**Kick-off: sliding rack rail kit for storage servers**

Our server customers need a left and a right telescopic rail that carry a 1U to 3U storage server in a four-post 19 inch rack, so that it can be drawn out and serviced from the front aisle. We plan 60,000 kits a year.

**Rack.** EIA-310 posts up to 3 mm thick, with 9.5 mm square holes. The outer holes of one U are 31.75 mm apart, the hole columns 465.1 mm and the post openings 450 mm. The posts' facing sides are 610 to 890 mm apart. Each rail stays within 1U (44.45 mm) and reaches at most 150 mm behind the rear posts.

**Server.** 427 mm wide, reaching 600 mm behind the front posts' inside faces, up to 40 kg. Each side has five studs (neck 4 mm, head 7 mm) at 22, 186.5, 414, 500 and 577 mm behind those faces, and M4 holes. Each ear has an M5 screw opposite the middle hole of a U.

**Use**
- Travel of at least 600 mm.
- 40 kg fully out, and half as much again without yielding.
- Fully out, the server stays put under a 300 N push or pull until someone releases it. Empty rails wait, drawn out, while the server is fed in.
- Rails go in and out of the rack, and the server out of the rails, without tools. No release needs over 30 N.
- 2,000 full strokes in a dry data hall.
- One fitter handles a kit: 4 kg at most.
- The cable arm clips into T-slots behind the fixed and the moving member: mouth 10 mm wide and 7.5 mm deep, then 18 mm wide for 7 mm, in plate 1.0 to 1.3 mm thick. It loads each with 30 N.

**Means.** We are a sheet-metal hardware maker with welding, laser cutting, machining, roll forming, presses and assembly. Suppliers offer forging, moulding, extrusion, casting, sintering, springs, fasteners, heat treatment, painting and plating.

## Design

## What 40 kg does when it hangs in the aisle

Each rail carries 20 kg, or 196 N. The server's centre is about 300 mm behind its front, so a long stroke puts the weight well ahead of the front posts. This bending sizes the slide. The sideways room is (450 − 427)/2 = 11.5 mm, and the height is 1U. The 300 N push or pull may land on one rail alone, since the two locks never touch at the same instant.

## Choices that set the layout

| Question | Chosen | Rejected, and why |
|---|---|---|
| Members in the slide | Three, on balls | Two: 600 mm of travel from a 678 mm rail leaves 78 mm of overlap, and 196 × 420/78 = 1,060 N on the front balls |
| Post depth | Extension sliding in a channel | Slots and screws need tools; one fixed length can't span 280 mm |
| Hold on the posts | Square pegs carry, latches only retain | Screws need tools |
| Lock when out | Two opposed pawls | A detent that holds 300 N also takes about 300 N to overcome |
| Sheet for rails, channel and extension | 1.21 mm | 1.52 mm brings the kit to about 4.2 kg |

Every rail section is symmetric about its mid-height, so the right rail is the left one turned over, with the same pieces.

## Three rails in 9.6 mm

The slide is 40.4 mm high and 9.6 mm thick. The middle rail's flange is folded back on itself, so that one piece has a raceway on both faces. The balls are 2.5 mm.

The middle rail moves 346 mm in the outer one and the inner rail 316 mm in the middle one: 662 mm together. Fully out, the server's centre is 362 mm ahead of the posts' inside faces and the front outer ball 55 mm behind them. The middle rail bears 196 N × 417 mm = 82 N·m. Its section modulus is about 600 mm³, which gives 137 MPa, and 205 MPa at one and a half times the load. Annealed DC01 may yield below that, so the rails need the C390 temper (310 MPa or more). S355 is stronger, but the folded flange has inside radii of only half the sheet thickness, too tight for it.

The outer balls work as a couple 212 mm apart: about 600 N in front and 410 N behind. With 11 and 7 balls in those groups, each ball takes 55 to 60 N if they share evenly.

Each retainer moves half as far as its rail. No retainer takes a stop's blow. Two hardened plates, one under the middle rail and one on the outer rail, meet at full stroke. The middle rail's web is raised 1 mm over them, which leaves 0.22 mm of clearance.

## Holding the server out, and the empty rails too

Near full stroke the front pawl rides over a stop block in the middle rail's mouth and springs out beyond it, and the rear pawl meets the block. The server then has 1 mm of play. A blue slider draws a strip 5 mm, whose ramp swings the front pawl clear so that the server can go in. A second tab moves 8.5 mm and frees the rear pawl, so that the inner rail comes out. The different strokes and places keep the two actions apart.

The pawls' faces and the stop block's ends lean 12°. At 24° the load would pass up to 2.1 mm to the wrong side of a pawl's pivot, and only friction of about 0.1 would hold the pawl. Grease from the raceways can take that away, and a 40 kg server would run off its rails. At 12° the load passes at least 2.3 mm to the other side (6.6 cos 12° − 20 sin 12°) and itself keeps the pawl in. To swing clear, a pawl needs about 0.5 mm of the 1 mm of play, so the server has to be eased off it first.

For loading, a sprung dog on the middle rail drops in ahead of the outer rail's stop plate. The returning inner rail presses the dog aside.

The server's studs enter keyholes and slide 9 mm into their narrow ends. A leaf spring closes behind one head. Dimples 0.8 mm high keep the server's wall off the moving parts.

## Getting on to the posts without tools

The pegs are 9 mm square, 31.75 mm apart, and stand 4.5 mm out from the flange. A hinged hook closes 3.7 mm ahead of the front flange and carries the M5 nut for the server's ear. At the rear, a yoke has two noses that snap 3.2 mm beyond the flange and overlap the post by about 3 mm. The extension slides between stops at 602 and 892 mm.

## Pieces, materials and processes at 60,000 kits

| Pieces | Material | Process, and what it asks |
|---|---|---|
| Outer, middle rail | DC01 C390, zinc plated | Pierce and roll form: one constant section |
| Inner rail | DC01 C390, zinc plated | Progressive die: dimples clear of bends |
| Support channel, extension, stiffener, retainers | Galvanised DX51D | Pierce and roll form: no later plating |
| Brackets, clip, rear latch, push bar, tails | DC01, zinc plated | Press tools: one gauge per piece |
| Front latch | S355, zinc plated | Progressive die, plated after its nut is welded on |
| Lock dog | S355, zinc plated | Progressive die, case hardened |
| Pawls, stop plates | 16MnCr5, zinc plated | Blank and case harden: rounded corners |
| Stop block | 42CrMo4, zinc plated | Metal injection moulding: draft |
| Strips | Galvanised DX51D | Pierce and blank: flat |
| Catch; pawl springs | Stainless 301 | Progressive die; wire bending |
| Latch springs | Spring steel, nickel plated | Progressive die: generous radii |
| Return springs | Stainless 304 | Coiling, with hooks |
| Slider, tab, mouth guide, end buffer | Acetal | Injection moulding: draft, even walls |
| Pegs, pin blocks | Zinc | Die casting: cored screw holes |
| Pivot and guide rivets | C10C, zinc plated | Cold heading |

Bought for each rail: 64 balls, 40 countersunk rivets, four peg screws, a latch pin and a weld nut.

## Putting balls in without losing them

1. Rivet strips, tabs, pawls, springs, catch and tail to the inner rail.
2. Fill the inner retainer on a magnetic nest and slide the middle rail over it. Set the retainer's rear stops, then add the stop block, mouth guide, stop plate, dog and end buffer.
3. Build both brackets with their pegs and latches. Rivet the rear one to the extension, and add the stiffener.
4. Rivet clip, support channel and front bracket to the outer rail.
5. Fill the outer retainer on its nest and slide the outer rail over it. Fit its stop plate, then the middle rail from behind, then the tail.
6. Slide in the extension and press in its stop tongue.
7. Feed in the inner rail from the front with the slider pulled.

## Verdict on each target

| Target | Verdict |
|---|---|
| Posts 610 to 890 mm | Met: 602 to 892 mm; at 610 mm the front pegs, 7.4 mm long with their screw heads, go in with 0.6 mm to spare |
| Posts up to 3 mm thick | Met: latch gaps 3.7 and 3.2 mm |
| 1U, 44.45 mm | Met: 43.6 mm, across the front bracket |
| 11.5 mm beside the server | Met: 10.75 mm over the dimples, 11.0 with peg play |
| 150 mm behind the rear posts | Met: 135 mm at the 610 mm setting |
| Travel 600 mm | Met: 662 mm |
| 40 kg, and 1.5 times that | To be tested; the middle rail works out at 137 and 205 MPa |
| 300 N push or pull | To be tested, the lock's faces greased; the load itself keeps the pawls in, but a push also bears on the dogs' square toes, nearly in line with their pivots, where springs and friction must hold them |
| Empty rails stay out | Met: the dog stops them going in and the stop plates going out, with 0.5 mm of play |
| No tools | Met: latches, slider and tab are worked by finger |
| Releases 30 N | To be tested; the return springs are estimated at 4 to 9 N |
| 2,000 strokes | To be tested |
| Kit 4 kg | Met: about 3.5 kg (a rail's long sheet pieces 1.44 kg, the rest about 0.3) |
| Cable arm slots, 30 N | Slots met: to size in 1.21 mm plate. 30 N not met for sure: square to the outer tail's end it gives 30 × 29.5/5.5 = 161 MPa at the rivets, and annealed DC01 may yield from 140 MPa; the tails must get the C390 temper too |
| Dry hall | Met: zinc, nickel, stainless or grease; cut galvanised edges stay bare |
| 60,000 kits a year | To be tested: filling 128 balls a kit is the slow step |

Weak spots that remain:
- The rails and tails depend on the C390 temper being ordered.
- A filled retainer can't be carried by itself, because only the raceway shuts its balls in.
- The stop block stays unhardened so that its studs can be staked, and it may wear: the 300 N test has to be repeated after the 2,000 strokes.
- The guide clip's thin walls share the extension's side load at the longest setting; their part of it has still to be worked out.
- The raceways are greased but unsealed.
- The five studs share the weight only if the chassis is stiff, which the buyer has yet to confirm.

design.py (build123d, millimetres) builds the pieces and their assembly, and ends with product, the parts list, where each made piece names the folder of its shop programs. Its other words: bodies: what moves as one, the first standing still; show: about six seconds of the product at work; stands: false if it is held, hung or bolted down; mounted: what a wall, door or bench holds; carries: the load of its use; yearly: how many are made in a year; spec: the ratings, loads, sizes and flows of such a product; tools: tool points with their payload. Part 1 of 2:

FILE: design.py
"""Sliding rack rail kit: two three-member ball slides with tool-less brackets for a 19 inch rack.

Pieces lie flat in the frame of one rail: x runs forward from the front post, y is the height from
the rail's middle, z points to the chassis from the outer rail's back. Left and right share all pieces.
"""
from math import asin, atan2, copysign, cos, degrees, pi, radians, sin, tan

from build123d import *


# Sheet gauges and inside bend radii
T, THIN, PLATE_T, STRIP_T, CAGE_T, PAWL_T = 1.21, 0.91, 1.52, 0.76, 0.38, 1.9  # stock gauges
CATCH_T, LEAF_T, TEE_T = 0.76, 0.61, 0.5  # hard strip
R, CHANNEL_R, PLATE_R, CAGE_R, SPRING_R, ROOT_R = 0.61, 0.97, 1.25, 0.31, 3.8, 10
PLAY = 0.2
RIVET_D, SMALL_D, ROLLED = 3, 2, 1.7  # a rolled end is 1.7 shanks across

# Rack 19 inch, EIA-310: square holes 9.5, columns 465.1 apart, 450 between the posts
PEG_Y, PEG_Z, PEG, PEG_L, SPIGOT = 31.75 / 2, -7.9, 9, 4.5, 5.5
HOOK_GAP, NOSE_GAP = 3.7, 3.2  # for posts up to 3 thick
DEPTH_MAX = 892
DEPTHS = (669, 702)  # post to post, as each rail is set

# Slide section
SLIDE_H, SLIDE_W = 40.4, 9.6
BALL, RACE_A, BALL_Z, LIP = 2.5, 30, 6, 1.22
RACE_R = BALL / 2 + 0.02
MIDDLE_Z, INNER_Z = 1.95, SLIDE_W - T
FLOOR = MIDDLE_Z + T
TUNNEL_Y, TUNNEL_RISE, FOOT_Y = 5.5, 1, 7.6  # the middle rail's web is raised over the stop plates
ROOF, RIDGE = MIDDLE_Z + TUNNEL_RISE, FLOOR + TUNNEL_RISE
RACE_HALF = (RACE_R + T + R) * sin(radians(RACE_A))
RACE_RISE = (RACE_R + T + R) * cos(radians(RACE_A))
SHOULDER = RACE_RISE - R - T
OUTER_BALL_Y = SLIDE_H / 2 - T - RACE_R
INNER_BALL_Y = OUTER_BALL_Y - 2 * RACE_RISE
MIDDLE_Y, INNER_Y = INNER_BALL_Y + SHOULDER, INNER_BALL_Y - RACE_R - T  # half the room between their flanges
RACE = [(-RACE_A, R), (2 * RACE_A, RACE_R), (-RACE_A, R)]
OUTER = [OUTER_BALL_Y + SHOULDER - R, (90, R), BALL_Z - RACE_HALF - R - T, *RACE, LIP]
MIDDLE = [(90, R), BALL_Z - RACE_HALF - R - FLOOR, *RACE[:2],
          (-90 - RACE_A, R), (-90 - RACE_A, R), *RACE[1:], BALL_Z - RACE_HALF - MIDDLE_Z]
INNER = [INNER_BALL_Y - RACE_RISE, (-90, R), INNER_Z - R - RACE_HALF - BALL_Z, RACE[0], (45, RACE_R), LIP]

# Slide lengths (rear, front) and strokes
OUTER_X, MIDDLE_X, INNER_X = (-720, -42), (-678, -14), (-692, -16)
MIDDLE_STROKE, INNER_STROKE = 346, 316
INNER_CAGE_X, OUTER_CAGE_X = (-553, -203), (-481, -223)
INNER_BALLS = [INNER_CAGE_X[1] - 5 - 25 * i for i in range(14)]
OUTER_BALLS = [end + way * (5 + 4.5 * i) for end, way, count in zip(OUTER_CAGE_X, (1, -1), (7, 11)) for i in range(count)]
CAGE_Z = RIDGE + 0.15
CAGE_INSET = 0.55 + CAGE_T / 2 + CAGE_R  # from the balls to the bend of their retainer's flange
CAGE_STOP = (OUTER_CAGE_X[1] + MIDDLE_STROKE / 2 + ROLLED * RIVET_D / 2 + PLAY, 0)
LUG_L, LUG_W, LUG_H = 4, 3, 0.6  # rear stops of the inner retainer
GUIDE_T, GUIDE_LIP, BUFFER_LIP, STUD_Y, STUD_D, STUD_HEAD = 0.8, 1.5, 2.5, 9.9, 3, 4.4
MOUTH_X = INNER_CAGE_X[1] + INNER_STROKE / 2

# Return springs, the shoulder rivets that they hook on (shank, shoulder, its length, head, its height)
COIL_D, COIL_WIRE, COIL_L, EYE_D = 3.2, 0.5, 40, 1.6
GUIDE_RIVET = (SMALL_D, 3, 1.75, 5.6, 0.7)
COIL_REACH = COIL_L + GUIDE_RIVET[3] / 2

# Out stop and lock of the middle rail: one stop plate on it, one on the outer rail
PLATE_L, PLATE_W, PLATE_PITCH = 16, 9, 7
PLATE_X = (MIDDLE_X[0] + PLATE_L / 2, MIDDLE_X[0] + 1.5 * PLATE_L + MIDDLE_STROKE)
PLATE_RIVETS = [[(x + way * PLATE_PITCH / 2, 0) for way in (-1, 1)] for x in PLATE_X]
DOG_Y, DOG_Z, DOG_L, DOG_SWING, DOG_TOE, DOG_NOSE, DOG_EYE = -3, RIDGE + 0.05, 21, 9, 5, 4, 6
DOG_X = MIDDLE_X[0] + 2 * PLATE_L + 0.5 + DOG_L
DOG_ANCHOR = (DOG_X + DOG_NOSE + COIL_REACH, DOG_Y + DOG_EYE)
LANE_Y, TOE_HOLE_D = 8.5, 8.5  # room for the lock dog's toe
TOE_HOLE = (DOG_X - DOG_L + DOG_TOE / 2, DOG_Y - 1.4)

# Inner rail: for M4 screws and the chassis maker's studs, head 7 and neck 4
KEYHOLES, KEY_D, KEY_W, KEY_L = (-31, -195.5, -423, -509, -586), 7.6, 4.3, 9
SCREW_HOLES = [(-170.5, 1.5), *[(x, 0) for x in (-244, -346.5, -405, -431.5, -469)]]
TOOL_HOLES = [(-80.5, 2.5), (-90.5, -1.5), (-103, 0), (-126, 2.5)]
DIMPLES, DIMPLE_Y, DIMPLE_D, DIMPLE_H = (-39.5, -176, -459, -490, -521, -566, -597), 6, 3.2, 0.8
CATCH_RIVETS = [(-136.5, 0), (-146.5, 0)]

# Lock-out
LOCK_X, PAWL_SPAN, PAWL_SWING, PAWL_HOLE = -346.5, 26, 13.5, 3.8
PAWL_X = (LOCK_X + PAWL_SPAN, LOCK_X - PAWL_SPAN)
PAWL_Z, PAWL_L, NOSE_Y, FACE_A = INNER_Z - 0.1 - PAWL_T, 20, 9.9, 12  # the noses swing clear of an M4 pan head between them
PAWL_TAIL, TAIL_Y = (13.9, 16.3), -2.2
BLOCK_Y, BLOCK_L, BLOCK_TOP = (6.6, 9.4), 11, 8.1
BLOCK_X = PAWL_X[1] + PAWL_L + INNER_STROKE + BLOCK_L / 2
BLOCK_STUDS = [(BLOCK_X + x, STUD_Y) for x in (-3.5, 8.5)]
SHUT_Y, SHUT_L, SHUT_H = 8.4, 5, 3.4  # tab that meets the stop block when the slide is shut
SHUT_X = BLOCK_X + BLOCK_L / 2 + (SHUT_Y + T / 2 - BLOCK_Y[0]) * tan(radians(FACE_A))
STRIP_Y, STRIP_Z, STRIP_HOLE, CAM_H = (-9.9, -6.2), (7.55, 6.7), 1.8, 3.5
SLIDER_PULL, TAB_PULL = 5, 8.5
SLIDER_X, SLIDER_POST, SLOT_Y, SLOT_W = -55, 6.6, 4.1, 3.2
TAB_X, TAB_POST, WINDOW_W = -295.8, 7.5, 7.6
STRIP_GUIDES = [(x, -4.6) for x in (-141.5, LOCK_X + 12, LOCK_X - 12)]
ANCHORS, TAB_GUIDE = [(-115, -1.5), (-448, -6.7)], (-276.5, 0)
INNER_RIVETS = [*STRIP_GUIDES, *ANCHORS, TAB_GUIDE]
COIL_Z = INNER_Z - COIL_D / 2 - 0.05
COILS = [(DOG_X + DOG_NOSE, DOG_ANCHOR[1], DOG_Z + COIL_D / 2), *[(x + COIL_REACH - COIL_L, y, COIL_Z) for x, y in ANCHORS]]  # their rear ends
WIRE, WIRE_Y, WIRE_BACK, WIRE_LEG, WIRE_END = 0.7, -9.75, 14, 11.7, 1.5
WIRE_Z = INNER_Z - WIRE / 2 - 0.02
LOOP_X, LOOP_R, WIRE_R, WIRE_A = -20, 3.6, 1.2, 16  # from the pawl's pivot
WIRE_TIP = Vector(LOOP_X + WIRE_R, WIRE_Y + LOOP_R + WIRE_END) + Vector(WIRE_LEG, LOOP_R + WIRE_R).rotate(Axis.Z, WIRE_A)

TAIL_H, OUTER_TAIL_END, INNER_TAIL_END, CLIP_HOLE_X, PILOT_D = 31, -745, -708, -704, 2.4
TONGUE_Y = 13.5  # the outer tail's tongue is the middle rail's rear stop
OUTER_TAIL_RIVETS = [(-715.5, y) for y in (-5, 5)]
INNER_TAIL_RIVETS = [(-688, y) for y in (-5, 5)]

# Depth adjustment; the rear pieces are measured from the rear post
SUPPORT_X, SUPPORT_H, SUPPORT_D, CLIP_X = (-487.5, -104), 42.6, 8, (-527, -488)
EXTENSION_X, EXTENSION_Z, STIFFENER_X = (40, 500), -T - PLAY, (70, 417)
EXTENSION_H, EXTENSION_D = SUPPORT_H - 2 * T - PLAY, SUPPORT_D - 2 * T - 2 * PLAY
ACCESS_X, ACCESS_D, JIG_X = -129, 4.2, 55
STOP_X, STOP_L, STOP_W = 470, 7, 5  # tongue that keeps the extension in
RIB_RISE, RIB_HALF = 1.2, 5.6
SUPPORT_RIVETS = [(-115, 0), (STOP_X - DEPTH_MAX - ROLLED * RIVET_D / 2, 0), (-475, 0)]
CLIP_RIVETS = [(-496, 0), (-519, 0)]
STIFFENER_RIVETS = [(x, y) for x in (78, 160, 242, 324, 406) for y in (-12.5, 12.5)]
STIFFENER_HOLES = [(x, y) for x in (98, 386) for y in (-12.5, 12.5)]

# Brackets and latches
FRONT_L, REAR_L, FLANGE_H, FLANGE_Z = 100, 75, 40, -13.2
DEPTH_MIN = REAR_L - CLIP_X[0]  # where the rear bracket meets the guide clip
FRONT_RIVETS = [(x, y) for x in (-62, -87) for y in (-12.8, 12.8)]
FRONT_HOLES = [(-83, 0), (-95.5, 0)]
REAR_RIVETS = [(x, y) for x in (45.5, 65.5) for y in (-12, 12)]
BLOCK_Z, PIN_BLOCK_L, PIN_BLOCK_H, BRIDGE_T = -2.2, 10, 42.4, 3.5
PIVOT_X, PIVOT_Z, PIN_D, EAR_Y, LATCH_Y, LATCH_SWING, LATCH_TAIL = -21, -6, 2.5, 7.3, 7, 30, -27
LEAF_RIVETS, NUT_D, NUT_L, NUT_PILOT = [(-58, 2), (-54.5, -2)], 8, 4.8, 5.8
BEAD_X, BEAD_L, BEAD_W, BEAD_H = -43, 10, 2, 0.25
YOKE_X, YOKE_Z, YOKE_Y, YOKE_SWING, YOKE_HOLE = 35.5, -4.8, 20.45, 6, 3.1
YOKE_BAR, YOKE_TAB, YOKE_TAB_Z, BAR_Z, DISH = (-22.5, -16), (18, 29.5), -3.3, -13.6, 2
BAR_RIVETS = [(sum(YOKE_BAR) / 2, y) for y in (PEG_Y, -PEG_Y)]
TEE_RIVETS = [(26.5, 0), (36, 0)]

RAIL_Z, TOPS = 22.2, (1, -1)
RAILS = [Pos(x, y, RAIL_Z) * Rot(90 * top, 0, 0) for (x, y), top in zip([(-26.5, -252), (0, 0)], TOPS)]
REARS = [rail * Pos(-depth, 0, 0) for rail, depth in zip(RAILS, DEPTHS)]

UP, DOWN = (Align.CENTER, Align.CENTER, Align.MIN), (Align.CENTER, Align.CENTER, Align.MAX)
FLIP = Rot(180, 0, 0)


def band(start, heading, steps, t):
    """Section of a bent sheet along its middle line: a step is a length, or (angle, inside radius)."""
    def beside(point, angle, distance):
        return point + Vector(0, distance).rotate(Axis.Z, angle)

    at, sides = Vector(start), (t / 2, -t / 2)
    with BuildSketch() as section:
        with BuildLine():
            Line(*[beside(at, heading, side) for side in sides])
            for step in steps:
                if isinstance(step, tuple):
                    turn, radius = step[0], copysign(step[1] + t / 2, step[0])
                    centre = beside(at, heading, radius)
                    for side in sides:
                        ThreePointArc(*[beside(centre, heading + turn * share, side - radius) for share in (0, 0.5, 1)])
                    heading += turn
                    at = beside(centre, heading, -radius)
                else:
                    start, at = at, beside(at, heading - 90, step)
                    for side in sides:
                        Line(beside(start, heading, side), beside(at, heading, side))
            Line(*[beside(at, heading, side) for side in sides])
        make_face()
    return section.sketch


def joggle(rise, angle, t, radius):
    """The steps that offset a sheet by rise."""
    slope = (abs(rise) - (2 * radius + t) * (1 - cos(radians(angle)))) / sin(radians(angle))
    return [(copysign(angle, rise), radius), slope, (-copysign(angle, rise), radius)]


def run(steps, t):
    """How far a joggle advances."""
    (angle, radius), slope, _ = steps
    return (2 * radius + t) * sin(radians(abs(angle))) + slope * cos(radians(angle))


def channel(steps, t, z, span):
    """A symmetric section along x; its middle lies on z."""
    with BuildPart() as piece:
        with BuildSketch(Plane.YZ.offset(span[0])):
            add(band((0, z + t / 2), 0, steps, t))
            mirror(about=Plane.YZ)
        extrude(amount=span[1] - span[0])
    return piece.part


def side_bent(start, heading, steps, t, height):
    """A strip of that height, bent in the plan view."""
    with BuildPart() as piece:
        with BuildSketch(Plane.XZ):
            add(band(start, heading, steps, t))
        extrude(amount=height / 2, both=True)
    return piece.part


def block(xs, ys, zs, mode=Mode.ADD):
    with Locations((min(xs), min(ys), min(zs))):
        Box(*[abs(b - a) for a, b in (xs, ys, zs)], align=Align.MIN, mode=mode)


def outline(half, radius):
    """A face symmetric about the x axis, from its upper corners."""
    with BuildSketch() as face:
        Polygon(*half, *[(x, -y) for x, y in reversed(half)], align=None)
        fillet(face.vertices(), radius)
    return face.sketch


def holes(points, d):
    with Locations(*points):
        Cylinder(d / 2, 40, mode=Mode.SUBTRACT)


def seats(points, z, way):
    """Places of rivets whose flush heads lie on z, looking along way."""
    return [Pos(x, y, z) * (Rot() if way > 0 else FLIP) for x, y in points]


def sink_d(d):
    return 1.3 * d + 0.8


def countersinks(points, z, way, d=RIVET_D):
    with Locations(*seats(points, z, way)):
        CounterSinkHole((d + 0.1) / 2, sink_d(d) / 2, depth=2 * T, counter_sink_angle=90)


def studs(points, staked):
    """Studs through the middle rail's web, as moulded or staked flush."""
    r, rim = STUD_D / 2, STUD_HEAD / 2
    sunk = rim - r
    spare = sunk * ((rim**2 + rim * r + r**2) / (3 * r**2) - 1)
    with Locations(*[(x, y, FLOOR) for x, y in points]):
        Cylinder(r, T if staked else T + spare, align=DOWN)
    if staked:
        with Locations(*[(x, y, MIDDLE_Z) for x, y in points]):
            Cone(rim, r, sunk, align=UP)


def guide_studs(x):
    return [(x, STUD_Y), (x, -STUD_Y)]


def ribbed(half, rise, to, t, radius):
    """Steps of a web whose middle is raised, out to y = to."""
    step = joggle(-rise, 45, t, radius)
    return [half, *step, to - half - run(step, t)]


# ---- Slide

def make_outer_rail():
    with BuildPart() as rail:
        add(channel(OUTER, T, 0, OUTER_X))
        countersinks(FRONT_RIVETS + SUPPORT_RIVETS + CLIP_RIVETS, T, 1)
        countersinks([*OUTER_TAIL_RIVETS, CAGE_STOP], 0, -1)
        holes(PLATE_RIVETS[1], RIVET_D + 0.1)
        holes([(ACCESS_X, 0), *FRONT_HOLES], ACCESS_D)
        holes([(OUTER_TAIL_RIVETS[0][0], 0)], PILOT_D)
        clip_hole()
    return rail.part


def clip_hole():
    with BuildSketch() as hole:
        with Locations((CLIP_HOLE_X, 0)):
            RectangleRounded(5.5, 5.5, 0.7)
    extrude(hole.sketch, amount=2 * T, mode=Mode.SUBTRACT)


def make_middle_rail(staked=True, drilled=True):
    a = radians(LATCH_SWING)
    latch_stop = PIVOT_X + ((ROOF - PIVOT_Z) * cos(a) + T + PIVOT_Z) / sin(a)
    with BuildPart() as rail:
        add(channel(ribbed(TUNNEL_Y, TUNNEL_RISE, MIDDLE_Y - R, T, R) + MIDDLE, T, ROOF, MIDDLE_X))
        with Locations(*seats(BLOCK_STUDS + guide_studs(MOUTH_X + 3.5) + guide_studs(MIDDLE_X[0] + 4), MIDDLE_Z, -1)):
            CounterSinkHole((STUD_D + 0.1) / 2, STUD_HEAD / 2, depth=2 * T, counter_sink_angle=90)
        holes(PLATE_RIVETS[0], RIVET_D + 0.1)
        countersinks([(DOG_X, DOG_Y)], ROOF, -1)
        countersinks([DOG_ANCHOR], ROOF, -1, SMALL_D)
        with BuildSketch():
            with Locations((latch_stop, 0)):  # room for the front latch, and its stop
                add(outline([(5, LATCH_Y + 1.5), (-2.5, LATCH_Y + 1.5), (-2.5, TUNNEL_Y - 1.5), (0, TUNNEL_Y - 2.5)], 0.6))
        extrude(amount=RIDGE, mode=Mode.SUBTRACT)
        if drilled:
            holes([TOE_HOLE], TOE_HOLE_D)
        if staked:  # lugs, half sheared out of the web
            for y in (STUD_Y, -STUD_Y):
                xs, ys = (INNER_CAGE_X[0] - LUG_L, INNER_CAGE_X[0]), (y - LUG_W / 2, y + LUG_W / 2)
                block(xs, ys, (MIDDLE_Z, MIDDLE_Z + LUG_H), Mode.SUBTRACT)
                block(xs, ys, (FLOOR, FLOOR + LUG_H))
    return rail.part


def make_inner_rail(lanced=True):
    with BuildPart() as rail:
        add(channel(INNER, T, INNER_Z, INNER_X))
        holes(SCREW_HOLES, 4.3)
        holes(TOOL_HOLES, 2)
        countersinks([(x, 0) for x in PAWL_X], SLIDE_W, 1)
        countersinks(CATCH_RIVETS + INNER_RIVETS, SLIDE_W, 1, SMALL_D)
        countersinks(INNER_TAIL_RIVETS, INNER_Z, -1)
        with BuildSketch(Plane.XY.offset(INNER_Z)):
            with Locations(*[(x, 0) for x in KEYHOLES]):
                Circle(KEY_D / 2)
                with Locations((KEY_L / 2, 0)):
                    SlotCenterToCenter(KEY_L, KEY_W)
            with Locations((SLIDER_X, SLOT_Y), (SLIDER_X, -SLOT_Y)):
                Rectangle(SLIDER_POST + 2 * SLIDER_PULL, SLOT_W)
            with Locations((TAB_X + TAB_PULL / 2, 0)):
                Rectangle(TAB_POST + TAB_PULL, WINDOW_W)
                with Locations(((TAB_POST + TAB_PULL) / 2, 1.2 - WINDOW_W / 2)):
                    SlotOverall(4.6, 2.4)
        extrude(amount=T, mode=Mode.SUBTRACT)
        # Dimples that bear on the chassis
        for z, mode in ((SLIDE_W, Mode.ADD), (INNER_Z, Mode.SUBTRACT)):
            with Locations(*[(x, y, z) for x in DIMPLES for y in (DIMPLE_Y, -DIMPLE_Y)]):
                Cone(DIMPLE_D / 2 + DIMPLE_H, DIMPLE_D / 2, DIMPLE_H, align=UP, mode=mode)
        if lanced:
            root = SHUT_Y + T / 2 + 0.1
            block((SHUT_X, SHUT_X + SHUT_L), (root, SHUT_Y - SHUT_H), (INNER_Z, SLIDE_W), Mode.SUBTRACT)
            with BuildSketch(Plane.YZ.offset(SHUT_X)):
                add(band((root, INNER_Z + T / 2), 180, [(90, 0.1), SHUT_H - T / 2 - 0.1], T))
            extrude(amount=SHUT_L)
    return rail.part


def retainer(span, web, low, high, balls):
    """A thin channel whose flanges space the balls. Its pockets are smaller than they, and keep them in their raceway."""
    with BuildPart() as cage:
        add(channel([*web, (90, CAGE_R), BALL_Z + 2 - low - CAGE_T - CAGE_R], CAGE_T, high, span))
        with Locations(*[(x, 0, BALL_Z) for x in balls]):
            Cylinder((BALL - 0.1) / 2, SLIDE_H, rotation=(90, 0, 0), mode=Mode.SUBTRACT)
    return cage.part


def make_outer_retainer():
    """It is forked round the stop plate, which ends its way back; a rivet ends its way out."""
    z = (T + MIDDLE_Z - CAGE_T) / 2
    with BuildPart() as cage:
        add(retainer(OUTER_CAGE_X, [OUTER_BALL_Y - CAGE_INSET], z, z, OUTER_BALLS))
        with BuildSketch():
            add(outline([(PLATE_X[1] + PLATE_L / 2 + PLAY, LANE_Y), (OUTER_CAGE_X[0] - 2, LANE_Y)], 1))
        extrude(amount=BALL_Z, mode=Mode.SUBTRACT)
    return cage.part


def make_inner_retainer():
    front, web = INNER_CAGE_X[1], ribbed(TUNNEL_Y + 1, TUNNEL_RISE, INNER_BALL_Y - CAGE_INSET, CAGE_T, CAGE_R)
    with BuildPart() as cage:
        add(retainer(INNER_CAGE_X, web, CAGE_Z - TUNNEL_RISE, CAGE_Z, INNER_BALLS))
        with BuildSketch():  # notch for the fingers of the mouth guide
            add(outline([(front + 2, 5), (front - 2, 2.9), (front - 7.5, 2.9), (front - 8.5, 3.9), (front - 14, 3.9)], 0.3))
        extrude(amount=BALL_Z, mode=Mode.SUBTRACT)
    return cage.part


def guide(length, lip_t, studs_x, staked):
    """Liners of the middle rail's raceways; their lips, ahead of x = 0, cover the rail's end and pass between the outer balls."""
    low, high, lip = INNER_BALL_Y - 0.62, MIDDLE_Y - 0.07, OUTER_BALL_Y - BALL / 2 - 0.1
    with BuildPart() as liner:
        block((-length, 7 - length), (FOOT_Y, high - R), (FLOOR, FLOOR + GUIDE_T))
        block((-length, 0), (low, high - R), (FLOOR, FLOOR + GUIDE_T))
        with BuildSketch(Plane.XY.offset(FLOOR + GUIDE_T)):
            Polygon((-length, low), (0, low), (lip_t, low + 1.2), (lip_t, lip), (0, lip), (0, high), (-length, high), align=None)
        extrude(amount=SLIDE_W - 0.3 - FLOOR - GUIDE_T, taper=0.6)
        block((0, lip_t), (low, lip), (MIDDLE_Z, FLOOR + GUIDE_T))
        mirror(about=Plane.XZ)
        studs(guide_studs(studs_x), staked)
    return liner.part

def make_mouth_guide(staked=True):
    """Its flared mouth leads the inner rail in, and its cross bar stops the retainer."""
    length, reach = MIDDLE_X[1] - MOUTH_X, INNER_Y - 0.7
    with BuildPart() as piece:
        block((-length, 7 - length), (FOOT_Y, reach), (FLOOR, RIDGE))
        block((-length, 7 - length), (0, reach), (RIDGE, RIDGE + GUIDE_T))
        with BuildSketch(Plane.XY.offset(RIDGE)):  # fingers that park the retainer
            with Locations((-length, 0)):
                Polygon((0, 2.7), (-8.7, 2.7), (-9.5, 3.45), (-10.2, 3.45), (-12.5, 2.3), (-12.5, 0.9), (0, 0.9), align=None)
        extrude(amount=GUIDE_T)
        mirror(about=Plane.XZ)
        add(guide(length, GUIDE_LIP, 3.5 - length, staked))
    return piece.part


def make_end_buffer(staked=True):
    """Its bar, which the middle rail and its stop plate back, meets the outer tail's tongue when the slide is shut."""
    with BuildPart() as piece:
        add(guide(7.5, BUFFER_LIP, -4, staked))
        block((0, BUFFER_LIP), (-TONGUE_Y, TONGUE_Y), (T + PLAY, FLOOR + GUIDE_T))
    return piece.part


def make_stop_block(staked=True):
    """Its ends lean like the pawls' faces, so that a pawl holds by itself and yet swings clear; its studs lie behind the blow."""
    lean, neck = (BLOCK_Y[1] - BLOCK_Y[0]) * tan(radians(FACE_A)), 5.3
    xs = (BLOCK_X - BLOCK_L / 2 - lean, BLOCK_STUDS[1][0] + 3)
    with BuildPart() as piece:
        block(xs, (FOOT_Y, STUD_Y + 1.7), (FLOOR, FLOOR + GUIDE_T))
        block(xs, (FOOT_Y, BLOCK_Y[1]), (FLOOR, neck))
        with BuildSketch(Plane.XY.offset(neck)):
            with Locations((BLOCK_X, 0)):
                Polygon((-BLOCK_L / 2, BLOCK_Y[0]), (BLOCK_L / 2, BLOCK_Y[0]), (BLOCK_L / 2 + lean, BLOCK_Y[1]), (-BLOCK_L / 2 - lean, BLOCK_Y[1]), align=None)
        extrude(amount=BLOCK_TOP - neck, taper=0.6)
        studs(BLOCK_STUDS, staked)
    return piece.part


def make_stop_plate():
    """The middle rail's plate meets the outer rail's at full stroke; the lock dog rides up the chamfer and drops in ahead."""
    x, y = PLATE_L / 2, PLATE_W / 2
    with BuildPart() as plate:
        with BuildSketch() as plan:
            Polygon((-x, 2.6 - y), (6 - x, -y), (x, -y), (x, y), (-x, y), align=None)
            fillet(plan.vertices(), 0.4)
        extrude(amount=PLATE_T)
        countersinks([(PLATE_PITCH / 2, 0), (-PLATE_PITCH / 2, 0)], PLATE_T, 1)
    return plate.part


def make_lock_dog():
    """Pivot at the origin, drawn locked: its toe stands square before the stop plate, until the inner rail's end presses its wing aside."""
    swing, ramp, toe_y = radians(DOG_SWING), radians(20), -PLATE_W / 2 + 0.4 - DOG_Y
    root = toe_y + PLATE_T + PLATE_R
    wing_y = MIDDLE_Y - DOG_Y - 1  # centre of the wing's rounded tip, which lies on the middle rail's flange or, freed, on the inner rail's
    wing_x = (INNER_Y - DOG_Y - 1 - wing_y * cos(swing)) / sin(swing)
    tip = Vector(wing_x - 1, wing_y + 1 / cos(ramp) + tan(ramp))
    nose = [Vector(DOG_NOSE, y).rotate(Axis.Z, -DOG_SWING) for y in (-4, DOG_EYE + 2.7)]
    with BuildPart() as dog:
        with BuildSketch() as plan:
            Polygon((-DOG_L, root), (DOG_TOE - DOG_L, root), (DOG_TOE - DOG_L, root + 1.2), (DOG_TOE + 3 - DOG_L, root + 1.2), (-4, -4), *nose,
                    tip + Vector(18, 0).rotate(Axis.Z, -degrees(ramp)), tip, (-DOG_L, root + 3), align=None)
            fillet(plan.vertices().filter_by(lambda v: v.X > 2 + DOG_TOE - DOG_L or v.Y > root + 4), 1)
            Circle(PAWL_HOLE / 2, mode=Mode.SUBTRACT)
            with Locations(Vector(DOG_NOSE - 2.6, DOG_EYE).rotate(Axis.Z, -DOG_SWING)):
                Circle(EYE_D / 2, mode=Mode.SUBTRACT)
        extrude(amount=PLATE_T)
        with BuildSketch(Plane.YZ.offset(-DOG_L)):
            add(band((root, PLATE_T / 2), 180, [(90, PLATE_R), DOG_Z - T - PLAY - PLATE_R], PLATE_T))
        extrude(amount=DOG_TOE)
    return dog.part


def make_return_spring():
    """An extension spring: its small hook goes in an eye, its large one round a guide rivet."""
    with BuildPart() as spring:
        Cylinder(COIL_D / 2, COIL_L, align=UP)
        Cylinder(COIL_D / 2 - COIL_WIRE, COIL_L, align=UP, mode=Mode.SUBTRACT)
    return spring.part


def tail_plan(end, front, *tongue):
    """A plate with a T-slot in its end."""
    with BuildSketch() as plan:
        add(outline([(end, TAIL_H / 2), (front - 5, TAIL_H / 2), *(tongue or [(front, 9)])], 2))
        add(outline([(end - 3, 5), (end + 7.5, 5), (end + 7.5, 9), (end + 14.5, 9)], 1), mode=Mode.SUBTRACT)
    return plan.sketch


def make_outer_tail():
    front, tip, step = OUTER_TAIL_RIVETS[0][0] + 5, MIDDLE_X[0] - BUFFER_LIP, joggle(3, 45, T, R)
    root = tip - OUTER_X[0] + 1
    steps = [root, (-45, R), step[1], (45, R), tip - OUTER_TAIL_END - root - run(step, T)]
    with BuildPart() as tail:
        add(side_bent((tip, 1.5 * T), 180, steps, T, TAIL_H))
        extrude(tail_plan(OUTER_TAIL_END, front, (front, TONGUE_Y), (tip, TONGUE_Y)), amount=10, dir=(0, 0, 1), mode=Mode.INTERSECT)
        holes(OUTER_TAIL_RIVETS, RIVET_D + 0.1)
        holes([(OUTER_TAIL_RIVETS[0][0], 0)], PILOT_D)
        clip_hole()
    return tail.part


def make_inner_tail():
    """It stands proud of the rail, behind the chassis."""
    with BuildPart() as tail:
        with BuildSketch(Plane.XY.offset(SLIDE_W)):
            add(tail_plan(INNER_TAIL_END, INNER_TAIL_RIVETS[0][0] + 5))
        extrude(amount=T)
        holes(INNER_TAIL_RIVETS, RIVET_D + 0.1)
        holes([(INNER_TAIL_RIVETS[0][0], 0)], PILOT_D)
    return tail.part


# ---- Lock-out and chassis catch

def make_pawl():
    """Pivot at the origin; the nose holds the stop block, and a release strip lifts the tail."""
    def face(y):
        return -PAWL_L + (y - BLOCK_Y[0]) * tan(radians(FACE_A)), y

    heel, toe = PAWL_TAIL
    with BuildPart() as pawl:
        with BuildSketch() as plan:
            Polygon(face(5.2), (-6.5, 1.3), (-3, -4.3), (2.5, -4.3), (5.5, 2.1), (heel - 2.7, 1.6), (heel, TAIL_Y), (toe, TAIL_Y),
                    (toe, 2.4), (heel - 3, 3.7), (2, 4.4), (-16.6, NOSE_Y), face(NOSE_Y), align=None)
            fillet(plan.vertices(), 1)
            Circle(PAWL_HOLE / 2, mode=Mode.SUBTRACT)
            with Locations(WIRE_TIP - (0, 1.15)):  # seat of the spring
                Circle(1.2, mode=Mode.SUBTRACT)
        extrude(amount=PAWL_T / 2, both=True)
    return pawl.part


def make_pawl_spring():
    """A hairpin astride a guide rivet, under the disconnect strip: one leg lies on the flange, the other lifts a pawl's nose."""
    with BuildPart() as spring:
        with BuildLine() as path:
            back = Line((LOOP_X + WIRE_BACK, WIRE_Y), (LOOP_X, WIRE_Y))
            loop = JernArc(back @ 1, back % 1, LOOP_R, WIRE_A - 180)
            leg = PolarLine(loop @ 1, WIRE_LEG, WIRE_A)
            knee = JernArc(leg @ 1, leg % 1, WIRE_R, 90 - WIRE_A)
            PolarLine(knee @ 1, WIRE_END, 90)
        with BuildSketch(Plane(back @ 0, z_dir=back % 0)):
            Circle(WIRE / 2)
        sweep(path=path.wire())
    return spring.part


def release_strip(front, z, foot, pull, upper, rear, eye):
    """A pull strip whose ramp, from foot, lifts a pawl's tail; upper and rear are the corners before and behind the ramp."""
    low, high = STRIP_Y
    with BuildPart() as strip:
        with BuildSketch(Plane.XY.offset(z)) as plan:
            ramp = [(foot + pull * share, TAIL_Y - CAM_H * share) for share in (0.1, -1.06)]
            Polygon((rear[-1][0], low), (front + 5, low), (front + 5, high), *upper, (ramp[0][0], high), *ramp, *rear, align=None)
            fillet(plan.vertices(), 0.4)
            with Locations((front, (low + high) / 2)):
                Circle(STRIP_HOLE / 2, mode=Mode.SUBTRACT)
            with Locations(eye):
                Circle(EYE_D / 2, mode=Mode.SUBTRACT)
        extrude(amount=STRIP_T)
    return strip.part


def make_release_strip():
    """Its spring draws its tooth back on to a guide rivet."""
    high, foot = STRIP_Y[1], PAWL_X[0] + PAWL_TAIL[0] - 0.2
    x, y = ANCHORS[0][0] + COIL_REACH, ANCHORS[0][1]
    tooth = STRIP_GUIDES[0][0] + GUIDE_RIVET[1] / 2
    upper = [(x + 10, high), (x + 4, y + 2), (x, y + 2), (x, high), (tooth + 5, high), (tooth + 3, high + 2.4), (tooth, high + 2.4), (tooth, high)]
    return release_strip(SLIDER_X, STRIP_Z[0], foot, SLIDER_PULL, upper, [(foot - SLIDER_PULL - 1.5, TAIL_Y + 1.06 * CAM_H)], (x + 2, y))


def make_disconnect_strip():
    foot = PAWL_X[1] - PAWL_TAIL[1] + 0.7
    x, y, end = ANCHORS[1][0] + COIL_REACH, ANCHORS[1][1], foot - TAB_PULL - 2
    return release_strip(TAB_X, STRIP_Z[1], foot, TAB_PULL, [], [(end, TAIL_Y + 1.06 * CAM_H), (end, y + 2), (x, y + 2)], (x + 2, y))


def finger_tab(x, xs, strip_z):
    """A ribbed tab whose pin, at x, draws a strip."""
    under = strip_z - 0.05
    with BuildPart() as tab:
        block(xs, (STRIP_Y[0] + 0.3, 6), (under - 1, under))
        block(xs, (STRIP_Y[1] + 0.15, 6), (under, INNER_Z - 0.05))
        with Locations((x, sum(STRIP_Y) / 2, under)):
            Cylinder(STRIP_HOLE / 2 - 0.05, STRIP_T, align=UP)
        for rib in (1, 3.6, 6.2):
            block((xs[0] + rib, xs[0] + rib + 1.2), (-5, 5), (under - 1.35, under - 1))
    return tab.part


def make_release_slider(staked=True):
    """Its posts run in two slots of the inner rail and are staked behind it; it frees the lock when pulled only"""
    xs, width, face, head, over = (SLIDER_X - SLIDER_POST / 2, SLIDER_X + SLIDER_POST / 2), SLOT_W - 0.4, SLIDE_W + 0.1, 0.4, 1.4
    with BuildPart() as slider:
        add(finger_tab(SLIDER_X, (SLIDER_X - 7, SLIDER_X + 12), STRIP_Z[0]))
        for y in (SLOT_Y, -SLOT_Y):
            block(xs, (y - width / 2, y + width / 2), (STRIP_Z[0], face + head * (1 if staked else 1 + over / width)))
            if staked:
                block(xs, (y - (width + over) / 2, y + (width + over) / 2), (face, face + head))
    return slider.part


def make_disconnect_tab():
    """A guide rivet holds it, and its post stays below the rail's face, so that the chassis wall can't pinch it."""
    _, shoulder, length, head, _ = GUIDE_RIVET
    xs, half = (TAB_X - TAB_POST / 2, TAB_X + TAB_POST / 2), WINDOW_W / 2 - 0.2
    with BuildPart() as tab:
        add(finger_tab(TAB_X, (xs[0], TAB_GUIDE[0] + 14), STRIP_Z[1]))
        block(xs, (-half, half), (STRIP_Z[1], SLIDE_W - 0.2))
        for width, top in ((shoulder, INNER_Z), (head, INNER_Z - length + 0.05)):
            with BuildSketch(Plane.XY.offset(top)):
                with Locations((TAB_GUIDE[0] - TAB_PULL / 2, 0)):
                    SlotCenterToCenter(TAB_PULL, width + 0.4)
            extrude(amount=-4, mode=Mode.SUBTRACT)
    return tab.part


def make_chassis_catch():
    """It is bowed, so that it presses on the rail. A stud lifts it, and drops into its hole at the keyhole's narrow end."""
    front, root, key, rise, bow, back = CATCH_RIVETS[0][0] + 3.5, CATCH_RIVETS[1][0] - 3.5, KEYHOLES[1], 4, 4, 0.4
    steps = [front - root, (bow, ROOT_R), rise, (-bow - back, ROOT_R), root - rise - key + 2.4, (25 + back, SPRING_R), 4]
    with BuildPart() as leaf:
        add(side_bent((front, INNER_Z - CATCH_T / 2), 180, steps, CATCH_T, 12))
        with BuildSketch():
            add(outline([(key - 12, 5.4), (front - 32, 5.4), (front - 24, 2.7), (front, 2.7)], 1))
        extrude(amount=10, mode=Mode.INTERSECT)
        holes(CATCH_RIVETS, SMALL_D + 0.1)
        holes(SCREW_HOLES[:1], 4.5)
        with BuildSketch():
            with Locations((key + KEY_L - 0.4, 0)):
                SlotOverall(8.4, 7.4)
        extrude(amount=SLIDE_W, mode=Mode.SUBTRACT)
    return leaf.part


# ---- Depth adjustment

def lipped(height, depth, lip, t, radius, web=()):
    """Steps of a channel that opens away from the chassis, with lips turned in."""
    used = web[0] + run(web[1:], t) if web else 0
    return [*web, height / 2 - t - radius - used, (-90, radius), depth - 2 * (t + radius), (-90, radius), lip - t - radius]


def lip_chamfers(x, way, y, z):
    with BuildSketch(Plane.XY.offset(z)) as corners:
        Polygon((x, y + 2), (x + way * 3, y - 1), (x, y - 1), align=None)
        mirror(about=Plane.XZ)
    extrude(corners.sketch, amount=T, dir=(0, 0, 1), mode=Mode.SUBTRACT)


def make_support_channel():
    lip = 5.3
    with BuildPart() as piece:
        add(channel(lipped(SUPPORT_H, SUPPORT_D, lip, T, CHANNEL_R), T, -T, SUPPORT_X))
        holes(SUPPORT_RIVETS, RIVET_D + 0.1)
        holes([(ACCESS_X, 0)], ACCESS_D)
        with BuildSketch():  # room to set the stop plate's rivets
            with Locations((PLATE_X[1], 0)):
                SlotCenterToCenter(PLATE_PITCH, 7)
        extrude(amount=-T, mode=Mode.SUBTRACT)
        lip_chamfers(SUPPORT_X[1], -1, SUPPORT_H / 2 - lip, -SUPPORT_D)
    return piece.part


def make_rear_extension(staked=True):
    rib, roof = [RIB_HALF, *joggle(RIB_RISE, 35, T, CHANNEL_R)], EXTENSION_Z - RIB_RISE
    with BuildPart() as piece:
        add(channel(lipped(EXTENSION_H, EXTENSION_D, 3.5, T, CHANNEL_R, rib), T, roof - T, EXTENSION_X))
        holes(REAR_RIVETS + STIFFENER_HOLES, RIVET_D + 0.1)
        holes([(JIG_X, 0)], ACCESS_D)
        countersinks(STIFFENER_RIVETS, EXTENSION_Z, 1)
        # A tongue is pierced free, and pressed in once the extension is in its channel; its end meets a rivet there
        root, angle = STOP_X + STOP_L, degrees(asin(RIB_RISE / STOP_L))
        block((STOP_X - 1.3, root), (-STOP_W / 2 - 1.3, STOP_W / 2 + 1.3), (roof - T, roof), Mode.SUBTRACT)
        steps = [(-angle, R), STOP_L - radians(angle) * (R + T / 2)] if staked else [STOP_L]
        add(side_bent((root, roof - T / 2), 180, steps, T, STOP_W))
    return piece.part


def make_stiffener():
    rise = 2
    rib = joggle(rise, 45, THIN, CHANNEL_R)
    steps = [RIB_HALF + 0.4, *rib, 17.4 - RIB_HALF - 0.4 - run(rib, THIN)]
    with BuildPart() as piece:
        add(channel(steps, THIN, EXTENSION_Z - T - rise - THIN, STIFFENER_X))
        holes(STIFFENER_RIVETS + STIFFENER_HOLES, RIVET_D + 0.1)
    return piece.part


def make_guide_clip():
    """Frames wrap the extension; the tabs cut from them hook over the outer rail."""
    half, leg = EXTENSION_H / 2 + 0.15, 9
    window = (CLIP_X[0] + leg, CLIP_X[1] - leg)
    with BuildPart() as clip:
        add(channel(lipped(2 * (half + THIN), SUPPORT_D - T + THIN, 11.5, THIN, R), THIN, -THIN, CLIP_X))
        for side in (1, -1):
            block(window, (side * (half - R), side * 25), (0, -SUPPORT_D), Mode.SUBTRACT)
            block(window, (side * 12.6, side * 25), (-4, -SUPPORT_D), Mode.SUBTRACT)
        block((window[0], window[0] + 1), (-13, 13), (-4, -SUPPORT_D), Mode.SUBTRACT)  # a slit, so that each leg bends by itself
        hook = [SLIDE_H / 2 + 0.25 - R, (90, R), BALL_Z + RACE_HALF + LIP + 0.1 - 2 * R, (90, R), 1.5]
        add(channel(hook, THIN, -THIN, (window[0] + 1.2, window[1] - 1.2)))
        holes(CLIP_RIVETS, RIVET_D + 0.1)
    return clip.part


# ---- Brackets

def post_plate(length, z):
    """Web on z that runs from the post toward length, with the flange that bears on the post."""
    way = copysign(1, length)
    with BuildPart() as plate:
        steps = [abs(length) - T - R, (way * 90, R), z - R - FLANGE_Z]
        add(side_bent((length, z + T / 2), 90 + way * 90, steps, T, FLANGE_H))
        with BuildSketch(Plane.YZ):
            with Locations((PEG_Y, PEG_Z), (-PEG_Y, PEG_Z)):
                RectangleRounded(SPIGOT + 0.2, SPIGOT + 0.2, 1)
        extrude(amount=T, both=True, mode=Mode.SUBTRACT)
    return plate.part


def ear(x, y, z, pivot_z, tip, d, radius=R):
    """A pair of pierced ears at x, bent outward from a sheet on z at height y."""
    with BuildPart() as ears:
        with BuildSketch(Plane.YZ.offset(x)):
            add(band((abs(y), z + T / 2), 0 if y > 0 else 180, [(-copysign(90, y), radius), z - radius - tip], T))
        extrude(amount=3.5, both=True)
        fillet(ears.edges().filter_by(Axis.Y).group_by(Axis.Z)[0], 2.5)
        with Locations((x, 0, pivot_z)):
            Cylinder(d / 2, 50, rotation=(90, 0, 0), mode=Mode.SUBTRACT)
        mirror(about=Plane.XZ)
    return ears.part


def make_front_bracket():
    window = EAR_Y + T + R
    with BuildPart() as bracket:
        add(channel([FLANGE_H / 2, (90, R), 8 - R], T, -T, (-FRONT_L, -3.5)))
        with BuildSketch(Plane.XZ):
            Polygon((-38, 8), (-31, 2.8), (0, 2.8), (0, 8), align=None)
        extrude(amount=FLANGE_H, both=True, mode=Mode.SUBTRACT)
        add(post_plate(-FRONT_L, -T))
        block((LATCH_TAIL + 1.2, 0), (-window, window), (0, -10.3), Mode.SUBTRACT)
        add(ear(PIVOT_X, -window, -T, PIVOT_Z, -8.6, PIN_D + 0.1))
        holes(FRONT_RIVETS, RIVET_D + 0.1)
        holes(FRONT_HOLES, ACCESS_D)
        countersinks(LEAF_RIVETS, 0, 1, SMALL_D)
    return bracket.part


def make_rear_bracket():
    z, root = EXTENSION_Z, YOKE_Y - PLAY - T - R
    with BuildPart() as bracket:
        add(post_plate(REAR_L, z))
        for side in (1, -1):
            block((14, REAR_L), (side * root, side * 25), (0, z), Mode.SUBTRACT)
        add(channel([SUPPORT_H / 2 - T - R, (-90, R), 5], T, z, (EXTENSION_X[0] + 1.5, REAR_L)))
        add(ear(YOKE_X, root, z, YOKE_Z, -8, YOKE_HOLE))
        with Locations((0, 0, PEG_Z)):
            Cylinder(2.75, 3 * T, rotation=(0, 90, 0), mode=Mode.SUBTRACT)
        countersinks(REAR_RIVETS, z + T, 1)
        countersinks(TEE_RIVETS, z + T, 1, SMALL_D)
    return bracket.part


def make_pin_block(tapped=True):
    """Stands on its face against the flange; x runs across from the peg column. Its middle hole takes an M5 rack screw."""
    inside, outside = BLOCK_Z - PEG_Z, FLANGE_Z - PEG_Z
    cube = PIN_BLOCK_H - 2 * PEG_Y
    with BuildPart() as piece:
        with BuildSketch():
            with Locations(((inside + outside) / 2, PEG_Y), ((inside + outside) / 2, -PEG_Y)):
                RectangleRounded(inside - outside, cube, 0.9)
        extrude(amount=PIN_BLOCK_L, taper=1)
        chamfer(piece.edges().group_by(Axis.Z)[-1], 0.5)
        with BuildSketch():
            Rectangle(10, 2 * PEG_Y)
        extrude(amount=BRIDGE_T, taper=2)
        if tapped:
            holes([(0, 0)], 5)
        else:
            Cone(1.8, 2, BRIDGE_T, align=UP, mode=Mode.SUBTRACT)
        with Locations((0, PEG_Y), (0, -PEG_Y)):
            Cone(1.65, 1.45, 8.2, align=UP, mode=Mode.SUBTRACT)
    return piece.part


def make_peg():
    """Fits the 9.5 square hole of a rack post."""
    with BuildPart() as peg:
        with BuildSketch():
            RectangleRounded(PEG, PEG, 1.2)
        extrude(amount=PEG_L, taper=1.5)
        chamfer(peg.edges().group_by(Axis.Z)[-1], 0.6)
        with BuildSketch():  # square, so that the peg can't turn
            RectangleRounded(SPIGOT, SPIGOT, 1)
        extrude(amount=0.1 - T)
        with Locations((0, 0, 0.1 - T)):
            Cone(1.8, 1.95, PEG_L + T - 0.1, align=UP, mode=Mode.SUBTRACT)
    return peg.part

def make_front_latch():
    """Its hook lies before the post and carries the nut for the chassis ear."""
    step, kink, neck, hook = joggle(2 * T, 45, T, CHANNEL_R), -11, LATCH_Y - T - CHANNEL_R, 8.3
    steps = [kink - LATCH_TAIL, *step, HOOK_GAP - CHANNEL_R - kink - run(step, T), (-90, CHANNEL_R), 5 - PEG_Z - CHANNEL_R]
    with BuildPart() as latch:
        add(side_bent((LATCH_TAIL, -1.5 * T), 0, steps, T, 2 * hook))
        with BuildSketch():
            add(outline([(LATCH_TAIL, neck), (kink - 5, neck), (kink - 3.5, LATCH_Y), (kink + 4.2, LATCH_Y), (kink + 5.6, hook), (10, hook)], 0.6))
            with Locations((-2.4, 0)):
                RectangleRounded(5.5, 8, 1, mode=Mode.SUBTRACT)
        extrude(amount=15, both=True, mode=Mode.INTERSECT)
        fillet(latch.edges().filter_by(Axis.X).group_by(Axis.Z)[0], 2)
        add(ear(PIVOT_X, neck, -2 * T, PIVOT_Z, -8.8, PIN_D + 0.2, CHANNEL_R))
        with Locations((HOOK_GAP, 0, PEG_Z)):
            Cylinder(NUT_PILOT / 2 + 0.05, 3 * T, rotation=(0, 90, 0), mode=Mode.SUBTRACT)
    return latch.part


def make_front_leaf(beaded=True):
    """Presses the latch's tail on to the bracket."""
    rear, kink = LEAF_RIVETS[0][0] - 2.5, LEAF_RIVETS[1][0] + 3
    angle = degrees(atan2(T, LATCH_TAIL - kink))
    with BuildPart() as leaf:
        add(side_bent((rear, -T - LEAF_T / 2), 0, [kink - rear - (ROOT_R + LEAF_T) * tan(radians(angle / 2)), (-angle, ROOT_R), 26], LEAF_T, 8.6))
        holes(LEAF_RIVETS, SMALL_D + 0.1)
        holes([(LATCH_TAIL - 6, 0)], 2)
        if beaded:
            inside = Plane(Pos(kink, 0, -T) * Rot(0, angle, 0) * Pos(BEAD_X - kink, 0) * FLIP)
            for z, mode in ((LEAF_T, Mode.ADD), (0, Mode.SUBTRACT)):
                with BuildSketch(inside.offset(z)):
                    SlotOverall(BEAD_L + 2 * BEAD_H, BEAD_W + 2 * BEAD_H)
                extrude(amount=BEAD_H, taper=45, mode=mode)
    return leaf.part


def make_rear_latch():
    """A yoke: the noses of its arms snap behind the post, and a finger presses its bar."""
    dish, edge = joggle(-DISH, 30, T, R), YOKE_TAB_Z + R
    bridge = [3, *dish, YOKE_Y - R - 3 - run(dish, T), (90, R)]
    with BuildPart() as yoke:
        with BuildSketch(Plane.XZ.offset(-YOKE_Y - T)) as arm:
            Polygon((YOKE_BAR[0], BAR_Z + T + R), (YOKE_BAR[1], BAR_Z + T + R), (YOKE_BAR[1], 0.3), (-13, 0.3), (-4.6, -3.6), (-NOSE_GAP, -3.6),
                    (-NOSE_GAP, 0.3), (1.5, 0.3), (3, BLOCK_Z), (14, BLOCK_Z), (16, edge), (YOKE_X - 4, edge), (YOKE_X - 4, -8.2),
                    (YOKE_X + 3.5, -8.2), (YOKE_X + 3.5, 0), (YOKE_X - 4, 4.5), (YOKE_BAR[0], 4.5), align=None)
            corners = arm.vertices().sort_by(Axis.Y)
            fillet(corners[-2:], 4)
            fillet(corners[2:4], 2.5)
        extrude(amount=T)
        with Locations(Pos(YOKE_X, YOKE_Y + T, YOKE_Z) * Rot(-90, 0, 0)):  # the pivot is set flush, to keep within 1U
            CounterSinkHole((SMALL_D + 0.1) / 2, sink_d(SMALL_D) / 2, depth=T, counter_sink_angle=90)
        with BuildSketch(Plane.YZ.offset(YOKE_TAB[0])):
            add(band((YOKE_Y + T / 2, edge), -90, [(-90, R), 4], T))
        extrude(amount=YOKE_TAB[1] - YOKE_TAB[0])
        mirror(about=Plane.XZ)
        add(channel(bridge, T, BAR_Z + DISH, YOKE_BAR))
        holes(BAR_RIVETS, SMALL_D + 0.1)
    return yoke.part


def make_push_bar():
    """Riveted on the yoke's bridge; its middle is dished and widened for a finger."""
    (rear, front), dish, end = YOKE_BAR, joggle(PLAY - DISH, 30, THIN, R), YOKE_Y - 0.2
    with BuildPart() as bar:
        add(channel([2.8, *dish, end - 2.8 - run(dish, THIN)], THIN, BAR_Z - THIN + DISH - PLAY, (rear, front + 1.5)))
        with BuildSketch() as plan:
            side = [(rear, end), (front, end), (front, 11), (front + 1.5, 8)]
            Polygon(*side, *[(x, -y) for x, y in reversed(side)], align=None)
            fillet(plan.vertices(), 1.5)
        extrude(amount=-20, dir=(0, 0, 1), mode=Mode.INTERSECT)
        countersinks(BAR_RIVETS, BAR_Z - THIN, -1, SMALL_D)
    return bar.part


def make_tee_spring():
    """Its two arms press the yoke's tabs outward."""
    x, z, stem, tip = TEE_RIVETS[0][0], EXTENSION_Z - TEE_T, 4.2, 18.2
    angle = degrees(atan2(z - YOKE_TAB_Z, tip - stem - 0.9))
    with BuildPart() as leaf:
        add(channel([stem + 0.4, (-angle, ROOT_R), tip - stem], TEE_T, z, (x - 3, EXTENSION_X[0])))
        with BuildSketch():
            add(outline([(x - 3, stem), (x - 2, tip), (x + 2, tip), (x + 3, stem), (EXTENSION_X[0] - 0.5, stem)], 0.4))
        extrude(amount=-10, mode=Mode.INTERSECT)
        holes(TEE_RIVETS, SMALL_D + 0.1)
    return leaf.part


# ---- Rivets, screws and balls

def turned(profile):
    with BuildPart() as piece:
        with BuildSketch(Plane.XZ):
            Polygon(*profile, align=None)
        revolve(axis=Axis.Z)
    return piece.part


def shoulder_rivet(d, shoulder, length, head, height, staked):
    """Profile of a pivot rivet: its shoulder stands on z = 0, and its shank goes down through a sheet and is set flush."""
    top = [(0, length + height), (head / 2 - 0.2, length + height), (head / 2, length + height - 0.2), (head / 2, length),
           (shoulder / 2, length), (shoulder / 2, 0), (d / 2, 0)]
    rim = sink_d(d) / 2
    end = [(d / 2, rim - d / 2 - T), (rim, -T)] if staked else [(d / 2, -T - 0.6)]
    return top + end + [(0, end[-1][1])]


PAWL_RIVET = (RIVET_D, PAWL_HOLE - 0.15, PAWL_T + 0.2, 6, 0.9)
DOG_RIVET = (RIVET_D, PAWL_HOLE - 0.15, PLATE_T + 0.15, 6, 0.9)
YOKE_RIVET = (SMALL_D, YOKE_HOLE - 0.15, T + PLAY + 0.05, 4.2, 0.5)


def make_pawl_rivet(staked=True):
    return turned(shoulder_rivet(*PAWL_RIVET, staked))


def make_dog_rivet(staked=True):
    return turned(shoulder_rivet(*DOG_RIVET, staked))


def make_guide_rivet(staked=True):
    return turned(shoulder_rivet(*GUIDE_RIVET, staked))


def make_yoke_rivet(staked=True):
    return turned(shoulder_rivet(*YOKE_RIVET, staked))


def make_rivet(d, grip):
    """Countersunk semi-tubular rivet as set, flush on z = 0."""
    rim, end, rise = sink_d(d) / 2, ROLLED * d / 2, 0.35 * d
    return turned([(0, 0), (rim, 0), (d / 2, d / 2 - rim), (d / 2, -grip), (end, -grip), (end, -grip - rise / 2), (end - 0.4, -grip - rise),
                   (0.4 * d, -grip - rise), (0.3 * d, -grip), (0, 0.3 - grip)])


def make_latch_pin():
    grip = 2 * (EAR_Y + T)
    with BuildPart() as pin:
        with Locations((0, 0, -0.86), (0, 0, 0.86 - grip)):
            Sphere(2.36)
        block((-3, 3), (-3, 3), (0, -grip), Mode.SUBTRACT)
        Cylinder(PIN_D / 2, grip, align=DOWN)
    return pin.part


def make_peg_screw():
    with BuildPart() as screw:
        Cylinder(3.3, 2.9, align=UP)
        fillet(screw.edges().group_by(Axis.Z)[-1], 1.4)
        add(turned([(0, 0), (1.75, 0), (1.75, -10.2), (0.35, -13), (0, -13)]))
        with Locations((0, 0, 2.9)):
            Box(3.8, 0.9, 1.8, align=DOWN, mode=Mode.SUBTRACT)
            Box(0.9, 3.8, 1.8, align=DOWN, mode=Mode.SUBTRACT)
    return screw.part


def make_ear_nut():
    """A round weld nut for the M5 screw of the chassis ear; its pilot centres it in the hook."""
    return turned([(2.5, -0.8), (NUT_PILOT / 2, -0.8), (NUT_PILOT / 2, 0), (NUT_D / 2, 0), (NUT_D / 2, NUT_L), (2.5, NUT_L)])


def make_ball():
    with BuildPart() as ball:
        Sphere(BALL / 2)
    return ball.part


def on(frames, piece, places=(Location(),)):
    return [frame * place * piece for frame in frames for place in places]


if __name__ == "__main__":
    # Frames whose z points through the post's holes
    POSTS = [post for rail, rear in zip(RAILS, REARS) for post in (rail * Pos(0, 0, PEG_Z) * Rot(0, 90, 0), rear * Pos(0, 0, PEG_Z) * Rot(0, 90, 0) * FLIP)]
    PEGS = [Pos(0, PEG_Y), Pos(0, -PEG_Y)]
    rivet, thin_rivet = make_rivet(RIVET_D, 2 * T), make_rivet(RIVET_D, T + THIN)
    catch_rivet, leaf_rivet, tee_rivet, bar_rivet = [make_rivet(SMALL_D, T + t) for t in (CATCH_T, LEAF_T, TEE_T, THIN)]
    ball = make_ball()
    PAWLS = [Pos(PAWL_X[0], 0), Pos(PAWL_X[1], 0) * Rot(0, 180, 0)]
    assembly = Compound(children=[
        *on(RAILS, make_outer_rail()),  # Outer rail
        *on(RAILS, make_middle_rail()),  # Middle rail
        *on(RAILS, make_inner_rail()),  # Inner rail
        *on(RAILS, make_outer_retainer()),  # Outer retainer
        *on(RAILS, make_inner_retainer()),  # Inner retainer
        *[rail * Pos(x, side * OUTER_BALL_Y, BALL_Z) * ball for rail, top in zip(RAILS, TOPS) for side in (top, -top) for x in OUTER_BALLS],  # Outer ball
        *[rail * Pos(x, side * INNER_BALL_Y, BALL_Z) * ball for rail, top in zip(RAILS, TOPS) for side in (top, -top) for x in INNER_BALLS],  # Inner ball
        *on(RAILS, make_mouth_guide(), [Pos(MIDDLE_X[1], 0)]),  # Mouth guide
        *on(RAILS, make_end_buffer(), [Pos(MIDDLE_X[0], 0) * Rot(0, 0, 180)]),  # End buffer
        *on(RAILS, make_stop_block()),  # Stop block
        *on(RAILS, make_stop_plate(), [Pos(PLATE_X[0], 0, ROOF) * FLIP, Pos(PLATE_X[1], 0, T)]),  # Stop plate
        *on(RAILS, make_lock_dog(), [Pos(DOG_X, DOG_Y, DOG_Z) * Rot(0, 0, DOG_SWING)]),  # Lock dog
        *on(RAILS, make_dog_rivet(), [Pos(DOG_X, DOG_Y, RIDGE)]),  # Dog rivet
        *on(RAILS, make_guide_rivet(), [Pos(*DOG_ANCHOR, RIDGE), *seats(INNER_RIVETS, INNER_Z, -1)]),  # Guide rivet
        *on(RAILS, make_return_spring(), [Pos(start) * Rot(0, 90, 0) for start in COILS]),  # Return spring
        *on(RAILS, make_outer_tail()),  # Outer tail
        *on(RAILS, make_inner_tail()),  # Inner tail
        *on(RAILS, make_pawl(), [Pos(0, 0, PAWL_Z + PAWL_T / 2) * place for place in PAWLS]),  # Pawl
        *on(RAILS, make_pawl_rivet(), [Pos(x, 0, INNER_Z) * FLIP for x in PAWL_X]),  # Pawl rivet
        *on(RAILS, make_pawl_spring(), [Pos(0, 0, WIRE_Z) * place for place in PAWLS]),  # Pawl spring
        *on(RAILS, make_release_strip()),  # Release strip
        *on(RAILS, make_disconnect_strip()),  # Disconnect strip
